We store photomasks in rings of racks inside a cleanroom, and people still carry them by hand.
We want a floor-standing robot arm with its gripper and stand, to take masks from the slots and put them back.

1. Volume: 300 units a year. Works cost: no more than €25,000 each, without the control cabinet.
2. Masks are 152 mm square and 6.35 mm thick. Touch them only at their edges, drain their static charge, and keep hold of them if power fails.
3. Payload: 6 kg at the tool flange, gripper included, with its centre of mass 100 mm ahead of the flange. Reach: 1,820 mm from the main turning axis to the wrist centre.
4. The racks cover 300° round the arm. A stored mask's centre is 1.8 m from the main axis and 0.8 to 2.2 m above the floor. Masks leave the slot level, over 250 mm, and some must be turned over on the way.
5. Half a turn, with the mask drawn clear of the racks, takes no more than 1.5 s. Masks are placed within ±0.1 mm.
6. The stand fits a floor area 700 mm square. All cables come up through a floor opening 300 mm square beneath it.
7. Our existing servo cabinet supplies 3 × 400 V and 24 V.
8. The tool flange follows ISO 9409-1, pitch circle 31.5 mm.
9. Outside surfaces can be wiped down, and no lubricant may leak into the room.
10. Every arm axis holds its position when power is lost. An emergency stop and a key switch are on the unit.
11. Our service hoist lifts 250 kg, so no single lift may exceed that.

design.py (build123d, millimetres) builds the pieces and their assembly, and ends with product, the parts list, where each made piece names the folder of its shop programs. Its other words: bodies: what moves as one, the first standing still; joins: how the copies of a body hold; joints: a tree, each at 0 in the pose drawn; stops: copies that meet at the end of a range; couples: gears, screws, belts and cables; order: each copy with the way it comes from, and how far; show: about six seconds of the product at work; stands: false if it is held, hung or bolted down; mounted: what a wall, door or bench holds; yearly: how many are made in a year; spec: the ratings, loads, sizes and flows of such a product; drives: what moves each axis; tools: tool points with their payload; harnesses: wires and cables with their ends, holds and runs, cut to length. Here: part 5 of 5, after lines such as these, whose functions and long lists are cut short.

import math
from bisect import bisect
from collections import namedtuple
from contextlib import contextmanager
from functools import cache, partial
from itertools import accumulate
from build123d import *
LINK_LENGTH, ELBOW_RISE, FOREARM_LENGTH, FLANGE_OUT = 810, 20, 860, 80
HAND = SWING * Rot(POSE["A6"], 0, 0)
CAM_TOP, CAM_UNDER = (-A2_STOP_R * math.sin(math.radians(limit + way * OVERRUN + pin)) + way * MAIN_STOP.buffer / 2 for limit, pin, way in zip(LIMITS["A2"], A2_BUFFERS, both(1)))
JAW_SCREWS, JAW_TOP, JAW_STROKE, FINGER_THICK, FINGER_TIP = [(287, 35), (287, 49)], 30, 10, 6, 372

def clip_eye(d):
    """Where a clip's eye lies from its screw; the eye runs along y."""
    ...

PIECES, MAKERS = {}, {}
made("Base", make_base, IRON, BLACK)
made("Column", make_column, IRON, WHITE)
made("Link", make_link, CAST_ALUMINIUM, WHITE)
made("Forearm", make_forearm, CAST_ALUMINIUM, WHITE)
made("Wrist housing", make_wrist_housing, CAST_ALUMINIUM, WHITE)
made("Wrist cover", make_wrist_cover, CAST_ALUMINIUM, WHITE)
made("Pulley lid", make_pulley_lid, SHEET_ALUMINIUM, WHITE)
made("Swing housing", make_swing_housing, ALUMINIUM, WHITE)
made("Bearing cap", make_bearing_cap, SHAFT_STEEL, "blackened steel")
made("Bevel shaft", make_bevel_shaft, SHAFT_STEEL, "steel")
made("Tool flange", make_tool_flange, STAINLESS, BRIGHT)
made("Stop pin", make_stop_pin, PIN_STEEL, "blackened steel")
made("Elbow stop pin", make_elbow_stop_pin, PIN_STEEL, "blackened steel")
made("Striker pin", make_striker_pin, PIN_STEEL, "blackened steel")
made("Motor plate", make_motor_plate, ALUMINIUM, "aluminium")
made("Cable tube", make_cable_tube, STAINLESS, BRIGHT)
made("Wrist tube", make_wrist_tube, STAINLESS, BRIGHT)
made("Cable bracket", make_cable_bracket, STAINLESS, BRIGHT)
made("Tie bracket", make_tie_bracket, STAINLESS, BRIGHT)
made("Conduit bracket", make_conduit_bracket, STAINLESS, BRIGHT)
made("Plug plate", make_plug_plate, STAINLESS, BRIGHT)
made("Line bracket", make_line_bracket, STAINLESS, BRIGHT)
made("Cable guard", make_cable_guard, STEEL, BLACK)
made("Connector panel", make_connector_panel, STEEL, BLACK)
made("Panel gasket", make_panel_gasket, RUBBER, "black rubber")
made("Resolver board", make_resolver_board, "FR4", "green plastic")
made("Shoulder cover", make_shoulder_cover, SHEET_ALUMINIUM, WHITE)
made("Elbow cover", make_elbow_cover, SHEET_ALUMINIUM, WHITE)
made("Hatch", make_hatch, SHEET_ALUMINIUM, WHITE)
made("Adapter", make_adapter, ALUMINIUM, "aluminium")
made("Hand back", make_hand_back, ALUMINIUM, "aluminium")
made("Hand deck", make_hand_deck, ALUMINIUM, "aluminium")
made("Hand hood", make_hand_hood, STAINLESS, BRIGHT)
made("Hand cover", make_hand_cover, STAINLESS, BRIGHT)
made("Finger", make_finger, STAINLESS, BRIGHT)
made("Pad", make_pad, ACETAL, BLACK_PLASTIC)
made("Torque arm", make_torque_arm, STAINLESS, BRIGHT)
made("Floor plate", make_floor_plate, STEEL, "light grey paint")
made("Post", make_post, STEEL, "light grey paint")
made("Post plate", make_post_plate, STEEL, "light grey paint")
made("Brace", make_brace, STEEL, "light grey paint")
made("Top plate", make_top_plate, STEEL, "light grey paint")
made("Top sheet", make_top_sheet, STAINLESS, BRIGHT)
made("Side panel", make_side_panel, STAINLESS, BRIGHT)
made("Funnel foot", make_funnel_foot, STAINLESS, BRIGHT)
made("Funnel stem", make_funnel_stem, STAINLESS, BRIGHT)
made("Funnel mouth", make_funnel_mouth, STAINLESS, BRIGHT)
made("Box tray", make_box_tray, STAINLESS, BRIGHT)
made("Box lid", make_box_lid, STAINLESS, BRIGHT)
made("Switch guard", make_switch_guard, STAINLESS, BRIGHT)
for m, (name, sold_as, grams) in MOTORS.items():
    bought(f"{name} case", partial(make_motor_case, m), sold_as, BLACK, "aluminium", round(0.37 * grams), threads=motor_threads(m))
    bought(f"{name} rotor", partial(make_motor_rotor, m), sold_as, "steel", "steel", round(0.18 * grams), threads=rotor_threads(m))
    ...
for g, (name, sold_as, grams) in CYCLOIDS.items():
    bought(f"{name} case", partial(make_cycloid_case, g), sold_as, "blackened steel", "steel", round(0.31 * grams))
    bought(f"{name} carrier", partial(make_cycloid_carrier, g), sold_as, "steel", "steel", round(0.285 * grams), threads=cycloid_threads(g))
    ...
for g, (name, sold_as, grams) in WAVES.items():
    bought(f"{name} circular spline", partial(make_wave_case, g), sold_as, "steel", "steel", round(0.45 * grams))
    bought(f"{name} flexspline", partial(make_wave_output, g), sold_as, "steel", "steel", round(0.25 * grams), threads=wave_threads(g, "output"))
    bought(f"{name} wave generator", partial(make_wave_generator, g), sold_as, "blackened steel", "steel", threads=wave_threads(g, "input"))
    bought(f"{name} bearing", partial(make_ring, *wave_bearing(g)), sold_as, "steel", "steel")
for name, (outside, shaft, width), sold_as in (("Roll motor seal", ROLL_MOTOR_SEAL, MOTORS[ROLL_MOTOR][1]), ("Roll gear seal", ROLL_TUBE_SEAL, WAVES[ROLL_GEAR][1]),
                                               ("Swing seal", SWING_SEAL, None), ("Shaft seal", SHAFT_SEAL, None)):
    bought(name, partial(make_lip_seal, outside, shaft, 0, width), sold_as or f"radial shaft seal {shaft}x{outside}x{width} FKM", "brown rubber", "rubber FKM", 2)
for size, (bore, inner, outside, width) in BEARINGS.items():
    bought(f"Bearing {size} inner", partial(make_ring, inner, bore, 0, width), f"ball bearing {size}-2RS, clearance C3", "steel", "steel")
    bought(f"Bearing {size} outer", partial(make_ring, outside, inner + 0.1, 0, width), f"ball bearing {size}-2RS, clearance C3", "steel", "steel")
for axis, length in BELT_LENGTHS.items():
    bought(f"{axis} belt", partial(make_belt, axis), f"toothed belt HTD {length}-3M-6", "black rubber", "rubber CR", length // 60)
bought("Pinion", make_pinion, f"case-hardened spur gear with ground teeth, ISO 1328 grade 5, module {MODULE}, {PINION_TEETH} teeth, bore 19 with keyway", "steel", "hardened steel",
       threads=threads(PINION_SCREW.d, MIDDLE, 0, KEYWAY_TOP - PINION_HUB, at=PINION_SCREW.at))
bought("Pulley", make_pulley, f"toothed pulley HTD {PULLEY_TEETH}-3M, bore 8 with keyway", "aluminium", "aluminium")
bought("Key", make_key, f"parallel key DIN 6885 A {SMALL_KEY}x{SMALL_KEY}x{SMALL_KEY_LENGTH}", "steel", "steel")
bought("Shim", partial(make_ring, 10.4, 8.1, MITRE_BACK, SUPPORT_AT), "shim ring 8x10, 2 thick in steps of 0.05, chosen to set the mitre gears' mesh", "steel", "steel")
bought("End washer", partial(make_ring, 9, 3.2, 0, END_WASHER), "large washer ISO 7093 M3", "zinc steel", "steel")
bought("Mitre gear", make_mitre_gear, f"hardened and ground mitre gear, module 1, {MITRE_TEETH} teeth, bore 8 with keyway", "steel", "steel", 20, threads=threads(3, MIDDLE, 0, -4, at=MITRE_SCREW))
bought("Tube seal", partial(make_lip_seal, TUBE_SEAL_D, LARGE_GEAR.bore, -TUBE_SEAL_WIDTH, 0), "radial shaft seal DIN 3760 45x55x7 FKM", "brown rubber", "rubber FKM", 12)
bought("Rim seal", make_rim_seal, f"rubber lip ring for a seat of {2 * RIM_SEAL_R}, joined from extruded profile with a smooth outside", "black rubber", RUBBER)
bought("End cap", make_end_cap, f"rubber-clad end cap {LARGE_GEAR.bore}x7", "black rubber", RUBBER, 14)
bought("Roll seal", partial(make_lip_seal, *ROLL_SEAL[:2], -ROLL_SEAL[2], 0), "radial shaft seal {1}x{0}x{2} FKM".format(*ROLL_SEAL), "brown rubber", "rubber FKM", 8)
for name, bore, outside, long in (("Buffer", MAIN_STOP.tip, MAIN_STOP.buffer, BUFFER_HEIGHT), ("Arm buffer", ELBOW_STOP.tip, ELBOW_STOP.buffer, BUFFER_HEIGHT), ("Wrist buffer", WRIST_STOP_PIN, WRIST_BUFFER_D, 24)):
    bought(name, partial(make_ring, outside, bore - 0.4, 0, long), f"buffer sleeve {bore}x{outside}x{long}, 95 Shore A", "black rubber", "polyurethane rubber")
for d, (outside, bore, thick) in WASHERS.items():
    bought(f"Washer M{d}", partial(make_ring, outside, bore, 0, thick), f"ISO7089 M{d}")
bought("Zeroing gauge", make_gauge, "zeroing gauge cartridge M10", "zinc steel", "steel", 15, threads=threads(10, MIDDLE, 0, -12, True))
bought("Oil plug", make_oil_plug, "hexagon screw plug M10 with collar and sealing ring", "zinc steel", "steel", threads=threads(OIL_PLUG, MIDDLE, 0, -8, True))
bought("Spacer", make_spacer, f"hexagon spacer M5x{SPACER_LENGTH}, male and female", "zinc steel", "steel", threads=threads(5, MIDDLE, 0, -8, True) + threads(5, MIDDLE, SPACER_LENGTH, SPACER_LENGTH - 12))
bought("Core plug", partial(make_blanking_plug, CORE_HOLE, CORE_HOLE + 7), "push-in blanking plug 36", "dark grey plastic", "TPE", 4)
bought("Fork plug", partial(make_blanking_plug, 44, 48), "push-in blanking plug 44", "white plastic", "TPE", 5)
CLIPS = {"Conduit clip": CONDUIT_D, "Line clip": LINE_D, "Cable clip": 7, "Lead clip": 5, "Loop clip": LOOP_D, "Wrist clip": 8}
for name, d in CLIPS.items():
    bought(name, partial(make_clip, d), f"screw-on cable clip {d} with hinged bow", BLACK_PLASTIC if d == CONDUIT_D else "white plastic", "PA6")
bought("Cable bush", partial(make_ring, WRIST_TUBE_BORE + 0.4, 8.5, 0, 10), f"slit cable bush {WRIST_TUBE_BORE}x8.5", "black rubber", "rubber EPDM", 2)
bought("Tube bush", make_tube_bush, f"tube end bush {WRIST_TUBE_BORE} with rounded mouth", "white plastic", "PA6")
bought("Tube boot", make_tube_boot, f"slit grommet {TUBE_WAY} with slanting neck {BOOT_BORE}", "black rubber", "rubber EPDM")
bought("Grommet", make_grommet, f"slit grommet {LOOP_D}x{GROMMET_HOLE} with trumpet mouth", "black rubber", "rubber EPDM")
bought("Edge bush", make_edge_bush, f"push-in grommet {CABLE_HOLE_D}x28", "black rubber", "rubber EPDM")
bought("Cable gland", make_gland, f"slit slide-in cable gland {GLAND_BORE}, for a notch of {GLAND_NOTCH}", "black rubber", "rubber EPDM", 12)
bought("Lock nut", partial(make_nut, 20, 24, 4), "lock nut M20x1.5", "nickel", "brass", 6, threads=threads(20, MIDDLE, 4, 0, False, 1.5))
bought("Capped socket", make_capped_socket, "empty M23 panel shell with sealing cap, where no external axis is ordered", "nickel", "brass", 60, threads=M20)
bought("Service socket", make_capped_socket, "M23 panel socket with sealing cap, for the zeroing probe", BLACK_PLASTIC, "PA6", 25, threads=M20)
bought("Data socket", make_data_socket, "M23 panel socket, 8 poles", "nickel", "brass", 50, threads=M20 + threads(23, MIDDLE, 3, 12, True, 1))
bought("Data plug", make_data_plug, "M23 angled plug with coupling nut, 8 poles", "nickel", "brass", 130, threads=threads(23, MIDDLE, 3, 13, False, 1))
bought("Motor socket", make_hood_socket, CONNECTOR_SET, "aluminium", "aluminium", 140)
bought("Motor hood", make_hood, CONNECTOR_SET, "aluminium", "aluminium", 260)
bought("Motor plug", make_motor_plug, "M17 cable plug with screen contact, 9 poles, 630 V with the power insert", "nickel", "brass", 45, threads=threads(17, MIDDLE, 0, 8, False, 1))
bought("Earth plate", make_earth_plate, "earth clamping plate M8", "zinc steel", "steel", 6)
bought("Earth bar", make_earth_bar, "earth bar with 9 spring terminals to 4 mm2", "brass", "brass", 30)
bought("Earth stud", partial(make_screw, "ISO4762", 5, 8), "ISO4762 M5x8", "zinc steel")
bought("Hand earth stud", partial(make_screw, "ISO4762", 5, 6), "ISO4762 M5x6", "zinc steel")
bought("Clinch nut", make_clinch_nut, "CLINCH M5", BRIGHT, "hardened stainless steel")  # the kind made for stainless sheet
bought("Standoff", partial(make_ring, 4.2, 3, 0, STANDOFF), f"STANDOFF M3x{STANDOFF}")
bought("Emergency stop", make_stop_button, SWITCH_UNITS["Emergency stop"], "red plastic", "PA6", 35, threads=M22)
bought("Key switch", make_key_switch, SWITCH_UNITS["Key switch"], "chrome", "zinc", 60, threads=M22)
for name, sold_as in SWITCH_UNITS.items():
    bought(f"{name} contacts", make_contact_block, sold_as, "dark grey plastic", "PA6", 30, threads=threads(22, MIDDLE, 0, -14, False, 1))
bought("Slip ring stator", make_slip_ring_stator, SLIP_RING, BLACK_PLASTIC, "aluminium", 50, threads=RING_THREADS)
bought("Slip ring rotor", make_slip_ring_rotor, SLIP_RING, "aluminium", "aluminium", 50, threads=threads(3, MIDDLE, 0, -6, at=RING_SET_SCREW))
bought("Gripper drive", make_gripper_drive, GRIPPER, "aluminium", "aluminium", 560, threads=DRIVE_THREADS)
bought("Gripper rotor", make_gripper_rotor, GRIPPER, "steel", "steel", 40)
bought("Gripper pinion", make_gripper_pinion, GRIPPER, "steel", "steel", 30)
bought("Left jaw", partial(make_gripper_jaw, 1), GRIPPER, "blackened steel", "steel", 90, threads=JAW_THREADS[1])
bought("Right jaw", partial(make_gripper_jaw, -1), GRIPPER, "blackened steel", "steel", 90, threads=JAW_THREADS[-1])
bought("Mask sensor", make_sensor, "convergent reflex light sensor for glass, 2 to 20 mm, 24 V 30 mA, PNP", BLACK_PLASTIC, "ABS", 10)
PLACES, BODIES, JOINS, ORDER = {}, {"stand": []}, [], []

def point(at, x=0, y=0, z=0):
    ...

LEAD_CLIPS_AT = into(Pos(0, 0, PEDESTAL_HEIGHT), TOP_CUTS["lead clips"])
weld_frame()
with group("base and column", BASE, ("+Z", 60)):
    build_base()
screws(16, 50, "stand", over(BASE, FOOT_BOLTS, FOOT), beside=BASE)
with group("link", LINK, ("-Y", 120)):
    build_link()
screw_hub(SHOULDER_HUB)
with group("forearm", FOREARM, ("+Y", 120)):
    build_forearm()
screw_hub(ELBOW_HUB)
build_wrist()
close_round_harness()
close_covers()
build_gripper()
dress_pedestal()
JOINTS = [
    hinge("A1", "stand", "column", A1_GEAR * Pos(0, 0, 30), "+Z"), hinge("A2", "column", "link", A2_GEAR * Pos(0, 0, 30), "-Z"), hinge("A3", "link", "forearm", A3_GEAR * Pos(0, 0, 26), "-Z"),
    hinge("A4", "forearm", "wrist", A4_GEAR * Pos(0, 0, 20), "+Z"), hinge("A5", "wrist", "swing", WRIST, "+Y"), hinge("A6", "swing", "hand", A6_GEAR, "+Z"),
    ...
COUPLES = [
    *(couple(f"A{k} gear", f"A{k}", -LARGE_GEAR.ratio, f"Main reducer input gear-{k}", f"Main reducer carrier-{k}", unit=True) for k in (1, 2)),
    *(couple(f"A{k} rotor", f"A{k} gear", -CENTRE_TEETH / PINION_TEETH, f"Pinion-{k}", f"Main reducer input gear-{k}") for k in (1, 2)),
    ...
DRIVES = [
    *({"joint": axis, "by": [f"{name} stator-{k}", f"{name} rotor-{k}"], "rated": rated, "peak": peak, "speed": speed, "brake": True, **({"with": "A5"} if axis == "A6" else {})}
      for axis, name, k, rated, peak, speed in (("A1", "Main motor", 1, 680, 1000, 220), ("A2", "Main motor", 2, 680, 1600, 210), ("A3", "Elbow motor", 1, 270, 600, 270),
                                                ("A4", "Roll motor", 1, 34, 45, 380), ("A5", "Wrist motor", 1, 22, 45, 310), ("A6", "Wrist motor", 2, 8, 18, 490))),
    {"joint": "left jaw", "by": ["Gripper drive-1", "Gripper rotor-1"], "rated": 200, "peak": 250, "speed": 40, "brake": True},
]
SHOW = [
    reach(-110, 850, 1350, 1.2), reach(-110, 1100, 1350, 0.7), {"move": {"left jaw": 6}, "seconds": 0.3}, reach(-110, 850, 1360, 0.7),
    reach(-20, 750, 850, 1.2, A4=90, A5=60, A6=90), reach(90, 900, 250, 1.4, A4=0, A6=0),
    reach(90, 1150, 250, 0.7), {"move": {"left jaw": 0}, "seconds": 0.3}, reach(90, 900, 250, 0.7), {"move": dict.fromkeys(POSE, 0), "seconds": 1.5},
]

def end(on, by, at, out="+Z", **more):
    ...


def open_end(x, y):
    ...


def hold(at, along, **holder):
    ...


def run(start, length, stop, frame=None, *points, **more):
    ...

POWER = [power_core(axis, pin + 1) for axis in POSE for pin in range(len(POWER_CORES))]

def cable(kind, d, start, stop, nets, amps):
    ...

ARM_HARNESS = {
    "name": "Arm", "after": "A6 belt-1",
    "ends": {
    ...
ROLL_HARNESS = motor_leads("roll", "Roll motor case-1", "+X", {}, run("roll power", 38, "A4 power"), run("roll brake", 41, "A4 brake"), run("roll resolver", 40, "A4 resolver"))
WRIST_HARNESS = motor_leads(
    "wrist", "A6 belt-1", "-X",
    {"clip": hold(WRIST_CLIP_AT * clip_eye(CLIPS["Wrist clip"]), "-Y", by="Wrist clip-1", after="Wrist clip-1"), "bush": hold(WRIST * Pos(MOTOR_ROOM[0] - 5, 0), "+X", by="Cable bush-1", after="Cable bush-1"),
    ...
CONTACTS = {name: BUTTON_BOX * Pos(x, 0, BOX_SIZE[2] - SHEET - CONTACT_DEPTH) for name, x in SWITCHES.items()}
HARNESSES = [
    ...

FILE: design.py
    *({"name": name, "after": "@button box", "ends": {"contacts": end(f"{name} contacts-1", "M8 4", at, "-Z", keyed="by its label"), "cabinet": open_end(60 - 80 * k, -90)},
       "holds": {"clip": hold(LEAD_CLIPS_AT[k - 1] * clip_eye(CLIPS["Lead clip"]), "-Y", by=f"Lead clip-{k}")}, "runs": [run("contacts", 150, "clip", at, (0, 10, -90)), run("clip", 1010, "cabinet")],
       "cables": [cable("4x0.34 cable", 5, "contacts", "cabinet", [f"S{k}{pin}" for pin in (11, 12, 21, 22)], 0.1)]} for k, (name, at) in enumerate(CONTACTS.items(), 1)),
]


# ---------------------------------------------------------------- The product
def copies(name):
    piece = MAKERS[name]()
    return [at * piece for at in PLACES[name]]


if __name__ == "__main__":
    assembly = Compound(children=[
        *copies("Base"),  # Base
        *copies("Column"),  # Column
        *copies("Link"),  # Link
        *copies("Forearm"),  # Forearm
        *copies("Wrist housing"),  # Wrist housing
        *copies("Wrist cover"),  # Wrist cover
        *copies("Pulley lid"),  # Pulley lid
        *copies("Swing housing"),  # Swing housing
        *copies("Bearing cap"),  # Bearing cap
        *copies("Bevel shaft"),  # Bevel shaft
        *copies("Tool flange"),  # Tool flange
        *copies("Stop pin"),  # Stop pin
        *copies("Elbow stop pin"),  # Elbow stop pin
        *copies("Striker pin"),  # Striker pin
        *copies("Motor plate"),  # Motor plate
        *copies("Cable tube"),  # Cable tube
        *copies("Wrist tube"),  # Wrist tube
        *copies("Cable bracket"),  # Cable bracket
        *copies("Tie bracket"),  # Tie bracket
        *copies("Conduit bracket"),  # Conduit bracket
        *copies("Plug plate"),  # Plug plate
        *copies("Line bracket"),  # Line bracket
        *copies("Cable guard"),  # Cable guard
        *copies("Connector panel"),  # Connector panel
        *copies("Panel gasket"),  # Panel gasket
        *copies("Resolver board"),  # Resolver board
        *copies("Shoulder cover"),  # Shoulder cover
        *copies("Elbow cover"),  # Elbow cover
        *copies("Hatch"),  # Hatch
        *copies("Adapter"),  # Adapter
        *copies("Hand back"),  # Hand back
        *copies("Hand deck"),  # Hand deck
        *copies("Hand hood"),  # Hand hood
        *copies("Hand cover"),  # Hand cover
        *copies("Finger"),  # Finger
        *copies("Pad"),  # Pad
        *copies("Torque arm"),  # Torque arm
        *copies("Floor plate"),  # Floor plate
        *copies("Post"),  # Post
        *copies("Post plate"),  # Post plate
        *copies("Brace"),  # Brace
        *copies("Top plate"),  # Top plate
        *copies("Top sheet"),  # Top sheet
        *copies("Side panel"),  # Side panel
        *copies("Funnel foot"),  # Funnel foot
        *copies("Funnel stem"),  # Funnel stem
        *copies("Funnel mouth"),  # Funnel mouth
        *copies("Box tray"),  # Box tray
        *copies("Box lid"),  # Box lid
        *copies("Switch guard"),  # Switch guard
        *copies("Main motor case"),  # Main motor case
        *copies("Main motor rotor"),  # Main motor rotor
        *copies("Main motor front bearing"),  # Main motor front bearing
        *copies("Main motor stator"),  # Main motor stator
        *copies("Main motor brake"),  # Main motor brake
        *copies("Main motor rear bearing"),  # Main motor rear bearing
        *copies("Main motor resolver"),  # Main motor resolver
        *copies("Elbow motor case"),  # Elbow motor case
        *copies("Elbow motor rotor"),  # Elbow motor rotor
        *copies("Elbow motor front bearing"),  # Elbow motor front bearing
        *copies("Elbow motor stator"),  # Elbow motor stator
        *copies("Elbow motor brake"),  # Elbow motor brake
        *copies("Elbow motor rear bearing"),  # Elbow motor rear bearing
        *copies("Elbow motor resolver"),  # Elbow motor resolver
        *copies("Roll motor case"),  # Roll motor case
        *copies("Roll motor rotor"),  # Roll motor rotor
        *copies("Roll motor front bearing"),  # Roll motor front bearing
        *copies("Roll motor stator"),  # Roll motor stator
        *copies("Roll motor brake"),  # Roll motor brake
        *copies("Roll motor rear bearing"),  # Roll motor rear bearing
        *copies("Roll motor resolver"),  # Roll motor resolver
        *copies("Wrist motor case"),  # Wrist motor case
        *copies("Wrist motor rotor"),  # Wrist motor rotor
        *copies("Wrist motor front bearing"),  # Wrist motor front bearing
        *copies("Wrist motor stator"),  # Wrist motor stator
        *copies("Wrist motor brake"),  # Wrist motor brake
        *copies("Wrist motor rear bearing"),  # Wrist motor rear bearing
        *copies("Wrist motor resolver"),  # Wrist motor resolver
        *copies("Main reducer case"),  # Main reducer case
        *copies("Main reducer carrier"),  # Main reducer carrier
        *copies("Main reducer input gear"),  # Main reducer input gear
        *copies("Main reducer disc"),  # Main reducer disc
        *copies("Main reducer crank"),  # Main reducer crank
        *copies("Main reducer bearing"),  # Main reducer bearing
        *copies("Main reducer seal"),  # Main reducer seal
        *copies("Elbow reducer case"),  # Elbow reducer case

        *copies("Elbow reducer carrier"),  # Elbow reducer carrier
        *copies("Elbow reducer input gear"),  # Elbow reducer input gear
        *copies("Elbow reducer disc"),  # Elbow reducer disc
        *copies("Elbow reducer crank"),  # Elbow reducer crank
        *copies("Elbow reducer bearing"),  # Elbow reducer bearing
        *copies("Elbow reducer seal"),  # Elbow reducer seal
        *copies("Roll gear circular spline"),  # Roll gear circular spline
        *copies("Roll gear flexspline"),  # Roll gear flexspline
        *copies("Roll gear wave generator"),  # Roll gear wave generator
        *copies("Roll gear bearing"),  # Roll gear bearing
        *copies("Pitch gear circular spline"),  # Pitch gear circular spline
        *copies("Pitch gear flexspline"),  # Pitch gear flexspline
        *copies("Pitch gear wave generator"),  # Pitch gear wave generator
        *copies("Pitch gear bearing"),  # Pitch gear bearing
        *copies("Flange gear circular spline"),  # Flange gear circular spline
        *copies("Flange gear flexspline"),  # Flange gear flexspline
        *copies("Flange gear wave generator"),  # Flange gear wave generator
        *copies("Flange gear bearing"),  # Flange gear bearing
        *copies("Bearing 688 inner"),  # Bearing 688 inner
        *copies("Bearing 688 outer"),  # Bearing 688 outer
        *copies("Bearing 6804 inner"),  # Bearing 6804 inner
        *copies("Bearing 6804 outer"),  # Bearing 6804 outer
        *copies("A5 belt"),  # A5 belt
        *copies("A6 belt"),  # A6 belt
        *copies("Pinion"),  # Pinion
        *copies("Pulley"),  # Pulley
        *copies("Key"),  # Key
        *copies("Shim"),  # Shim
        *copies("End washer"),  # End washer
        *copies("Mitre gear"),  # Mitre gear
        *copies("Tube seal"),  # Tube seal
        *copies("Rim seal"),  # Rim seal
        *copies("End cap"),  # End cap
        *copies("Roll seal"),  # Roll seal
        *copies("Main motor seal"),  # Main motor seal
        *copies("Elbow motor seal"),  # Elbow motor seal
        *copies("Roll motor seal"),  # Roll motor seal
        *copies("Roll gear seal"),  # Roll gear seal
        *copies("Swing seal"),  # Swing seal
        *copies("Shaft seal"),  # Shaft seal
        *copies("Buffer"),  # Buffer
        *copies("Arm buffer"),  # Arm buffer
        *copies("Wrist buffer"),  # Wrist buffer
        *copies("Washer M5"),  # Washer M5
        *copies("Washer M8"),  # Washer M8
        *copies("Washer M10"),  # Washer M10
        *copies("Zeroing gauge"),  # Zeroing gauge
        *copies("Oil plug"),  # Oil plug
        *copies("Spacer"),  # Spacer
        *copies("Core plug"),  # Core plug
        *copies("Fork plug"),  # Fork plug
        *copies("Conduit clip"),  # Conduit clip
        *copies("Line clip"),  # Line clip
        *copies("Cable clip"),  # Cable clip
        *copies("Lead clip"),  # Lead clip
        *copies("Loop clip"),  # Loop clip
        *copies("Wrist clip"),  # Wrist clip
        *copies("Cable bush"),  # Cable bush
        *copies("Tube bush"),  # Tube bush
        *copies("Tube boot"),  # Tube boot
        *copies("Grommet"),  # Grommet
        *copies("Edge bush"),  # Edge bush
        *copies("Cable gland"),  # Cable gland
        *copies("Lock nut"),  # Lock nut
        *copies("Capped socket"),  # Capped socket
        *copies("Service socket"),  # Service socket
        *copies("Data socket"),  # Data socket
        *copies("Data plug"),  # Data plug
        *copies("Motor socket"),  # Motor socket
        *copies("Motor hood"),  # Motor hood
        *copies("Motor plug"),  # Motor plug
        *copies("Earth plate"),  # Earth plate
        *copies("Earth bar"),  # Earth bar
        *copies("Earth stud"),  # Earth stud
        *copies("Hand earth stud"),  # Hand earth stud
        *copies("Clinch nut"),  # Clinch nut
        *copies("Standoff"),  # Standoff
        *copies("Emergency stop"),  # Emergency stop
        *copies("Key switch"),  # Key switch
        *copies("Emergency stop contacts"),  # Emergency stop contacts
        *copies("Key switch contacts"),  # Key switch contacts
        *copies("Slip ring stator"),  # Slip ring stator
        *copies("Slip ring rotor"),  # Slip ring rotor
        *copies("Gripper drive"),  # Gripper drive
        *copies("Gripper rotor"),  # Gripper rotor
        *copies("Gripper pinion"),  # Gripper pinion
        *copies("Left jaw"),  # Left jaw
        *copies("Right jaw"),  # Right jaw
        *copies("Mask sensor"),  # Mask sensor
        *copies("Cap screw M10x30"),  # Cap screw M10x30
        *copies("Button screw M5x12"),  # Button screw M5x12
        *copies("Button screw M8x12"),  # Button screw M8x12
        *copies("Pin 12x28"),  # Pin 12x28
        *copies("Diamond pin 12x28"),  # Diamond pin 12x28
        *copies("Diamond pin 8x20"),  # Diamond pin 8x20
        *copies("Set screw M10x10"),  # Set screw M10x10
        *copies("O ring 153"),  # O ring 153
        *copies("Cap screw M10x40"),  # Cap screw M10x40
        *copies("O ring 92"),  # O ring 92
        *copies("Set screw M6x6"),  # Set screw M6x6
        *copies("Cap screw M8x25"),  # Cap screw M8x25
        *copies("Cap screw M16x50"),  # Cap screw M16x50
        *copies("Set screw M8x8"),  # Set screw M8x8
        *copies("Button screw M4x10"),  # Button screw M4x10
        *copies("O ring 107"),  # O ring 107
        *copies("Cap screw M8x40"),  # Cap screw M8x40
        *copies("O ring 78"),  # O ring 78
        *copies("Cap screw M4x25"),  # Cap screw M4x25
        *copies("Cap screw M8x30"),  # Cap screw M8x30
        *copies("Cap screw M5x35"),  # Cap screw M5x35
        *copies("Pin 4x12"),  # Pin 4x12
        *copies("Set screw M3x4"),  # Set screw M3x4
        *copies("Cap screw M3x10"),  # Cap screw M3x10
        *copies("Cap screw M3x8"),  # Cap screw M3x8
        *copies("Countersunk screw M3x8"),  # Countersunk screw M3x8
        *copies("Cap screw M4x40"),  # Cap screw M4x40
        *copies("Pin 8x80"),  # Pin 8x80
        *copies("Button screw M3x6"),  # Button screw M3x6
        *copies("Button screw M4x8"),  # Button screw M4x8
        *copies("Cap screw M4x12"),  # Cap screw M4x12
        *copies("Button screw M4x12"),  # Button screw M4x12
        *copies("Cap screw M3x12"),  # Cap screw M3x12
        *copies("Pin 5x40"),  # Pin 5x40
        *copies("Set screw M3x6"),  # Set screw M3x6
        *copies("Cap screw M5x40"),  # Cap screw M5x40
        *copies("Button screw M4x16"),  # Button screw M4x16
        *copies("Cap screw M3x14"),  # Cap screw M3x14
        *copies("Cap screw M3x20"),  # Cap screw M3x20
        *copies("Button screw M3x8"),  # Button screw M3x8
        *copies("Pin 10x30"),  # Pin 10x30
        *copies("O ring 9"),  # O ring 9
        *copies("Button screw M5x8"),  # Button screw M5x8
    ])

product = {
    "name": "Six-axis cleanroom stocker robot, 6 kg at 1,820 mm, on its pedestal",
    "yearly": 300,
    "pieces": PIECES,
    "bodies": BODIES,
    "joins": JOINS,
    "joints": JOINTS,
    "stops": [{"joint": f"{side.lower()} jaw", "at": at, "between": [f"{side} jaw-1", "Gripper drive-1"]} for side in ("Left", "Right") for at in (0, JAW_STROKE)],
    "couples": COUPLES,
    "drives": DRIVES,
    "tools": [{"on": "Tool flange-1", "at": point(HAND, FLANGE_OUT + 100), "payload_kg": 6}],
    "harnesses": HARNESSES,
    "order": ORDER,
    "show": SHOW,
    "stands": False,
    "mounted": ["Floor plate-1"],
    "spec": {"grams": 363000, "mates": [["Tool flange-1", "PCD 31.5"]]},  # the arm's 160 kg, with an estimate of 3 for the gripper and 200 for the pedestal
}
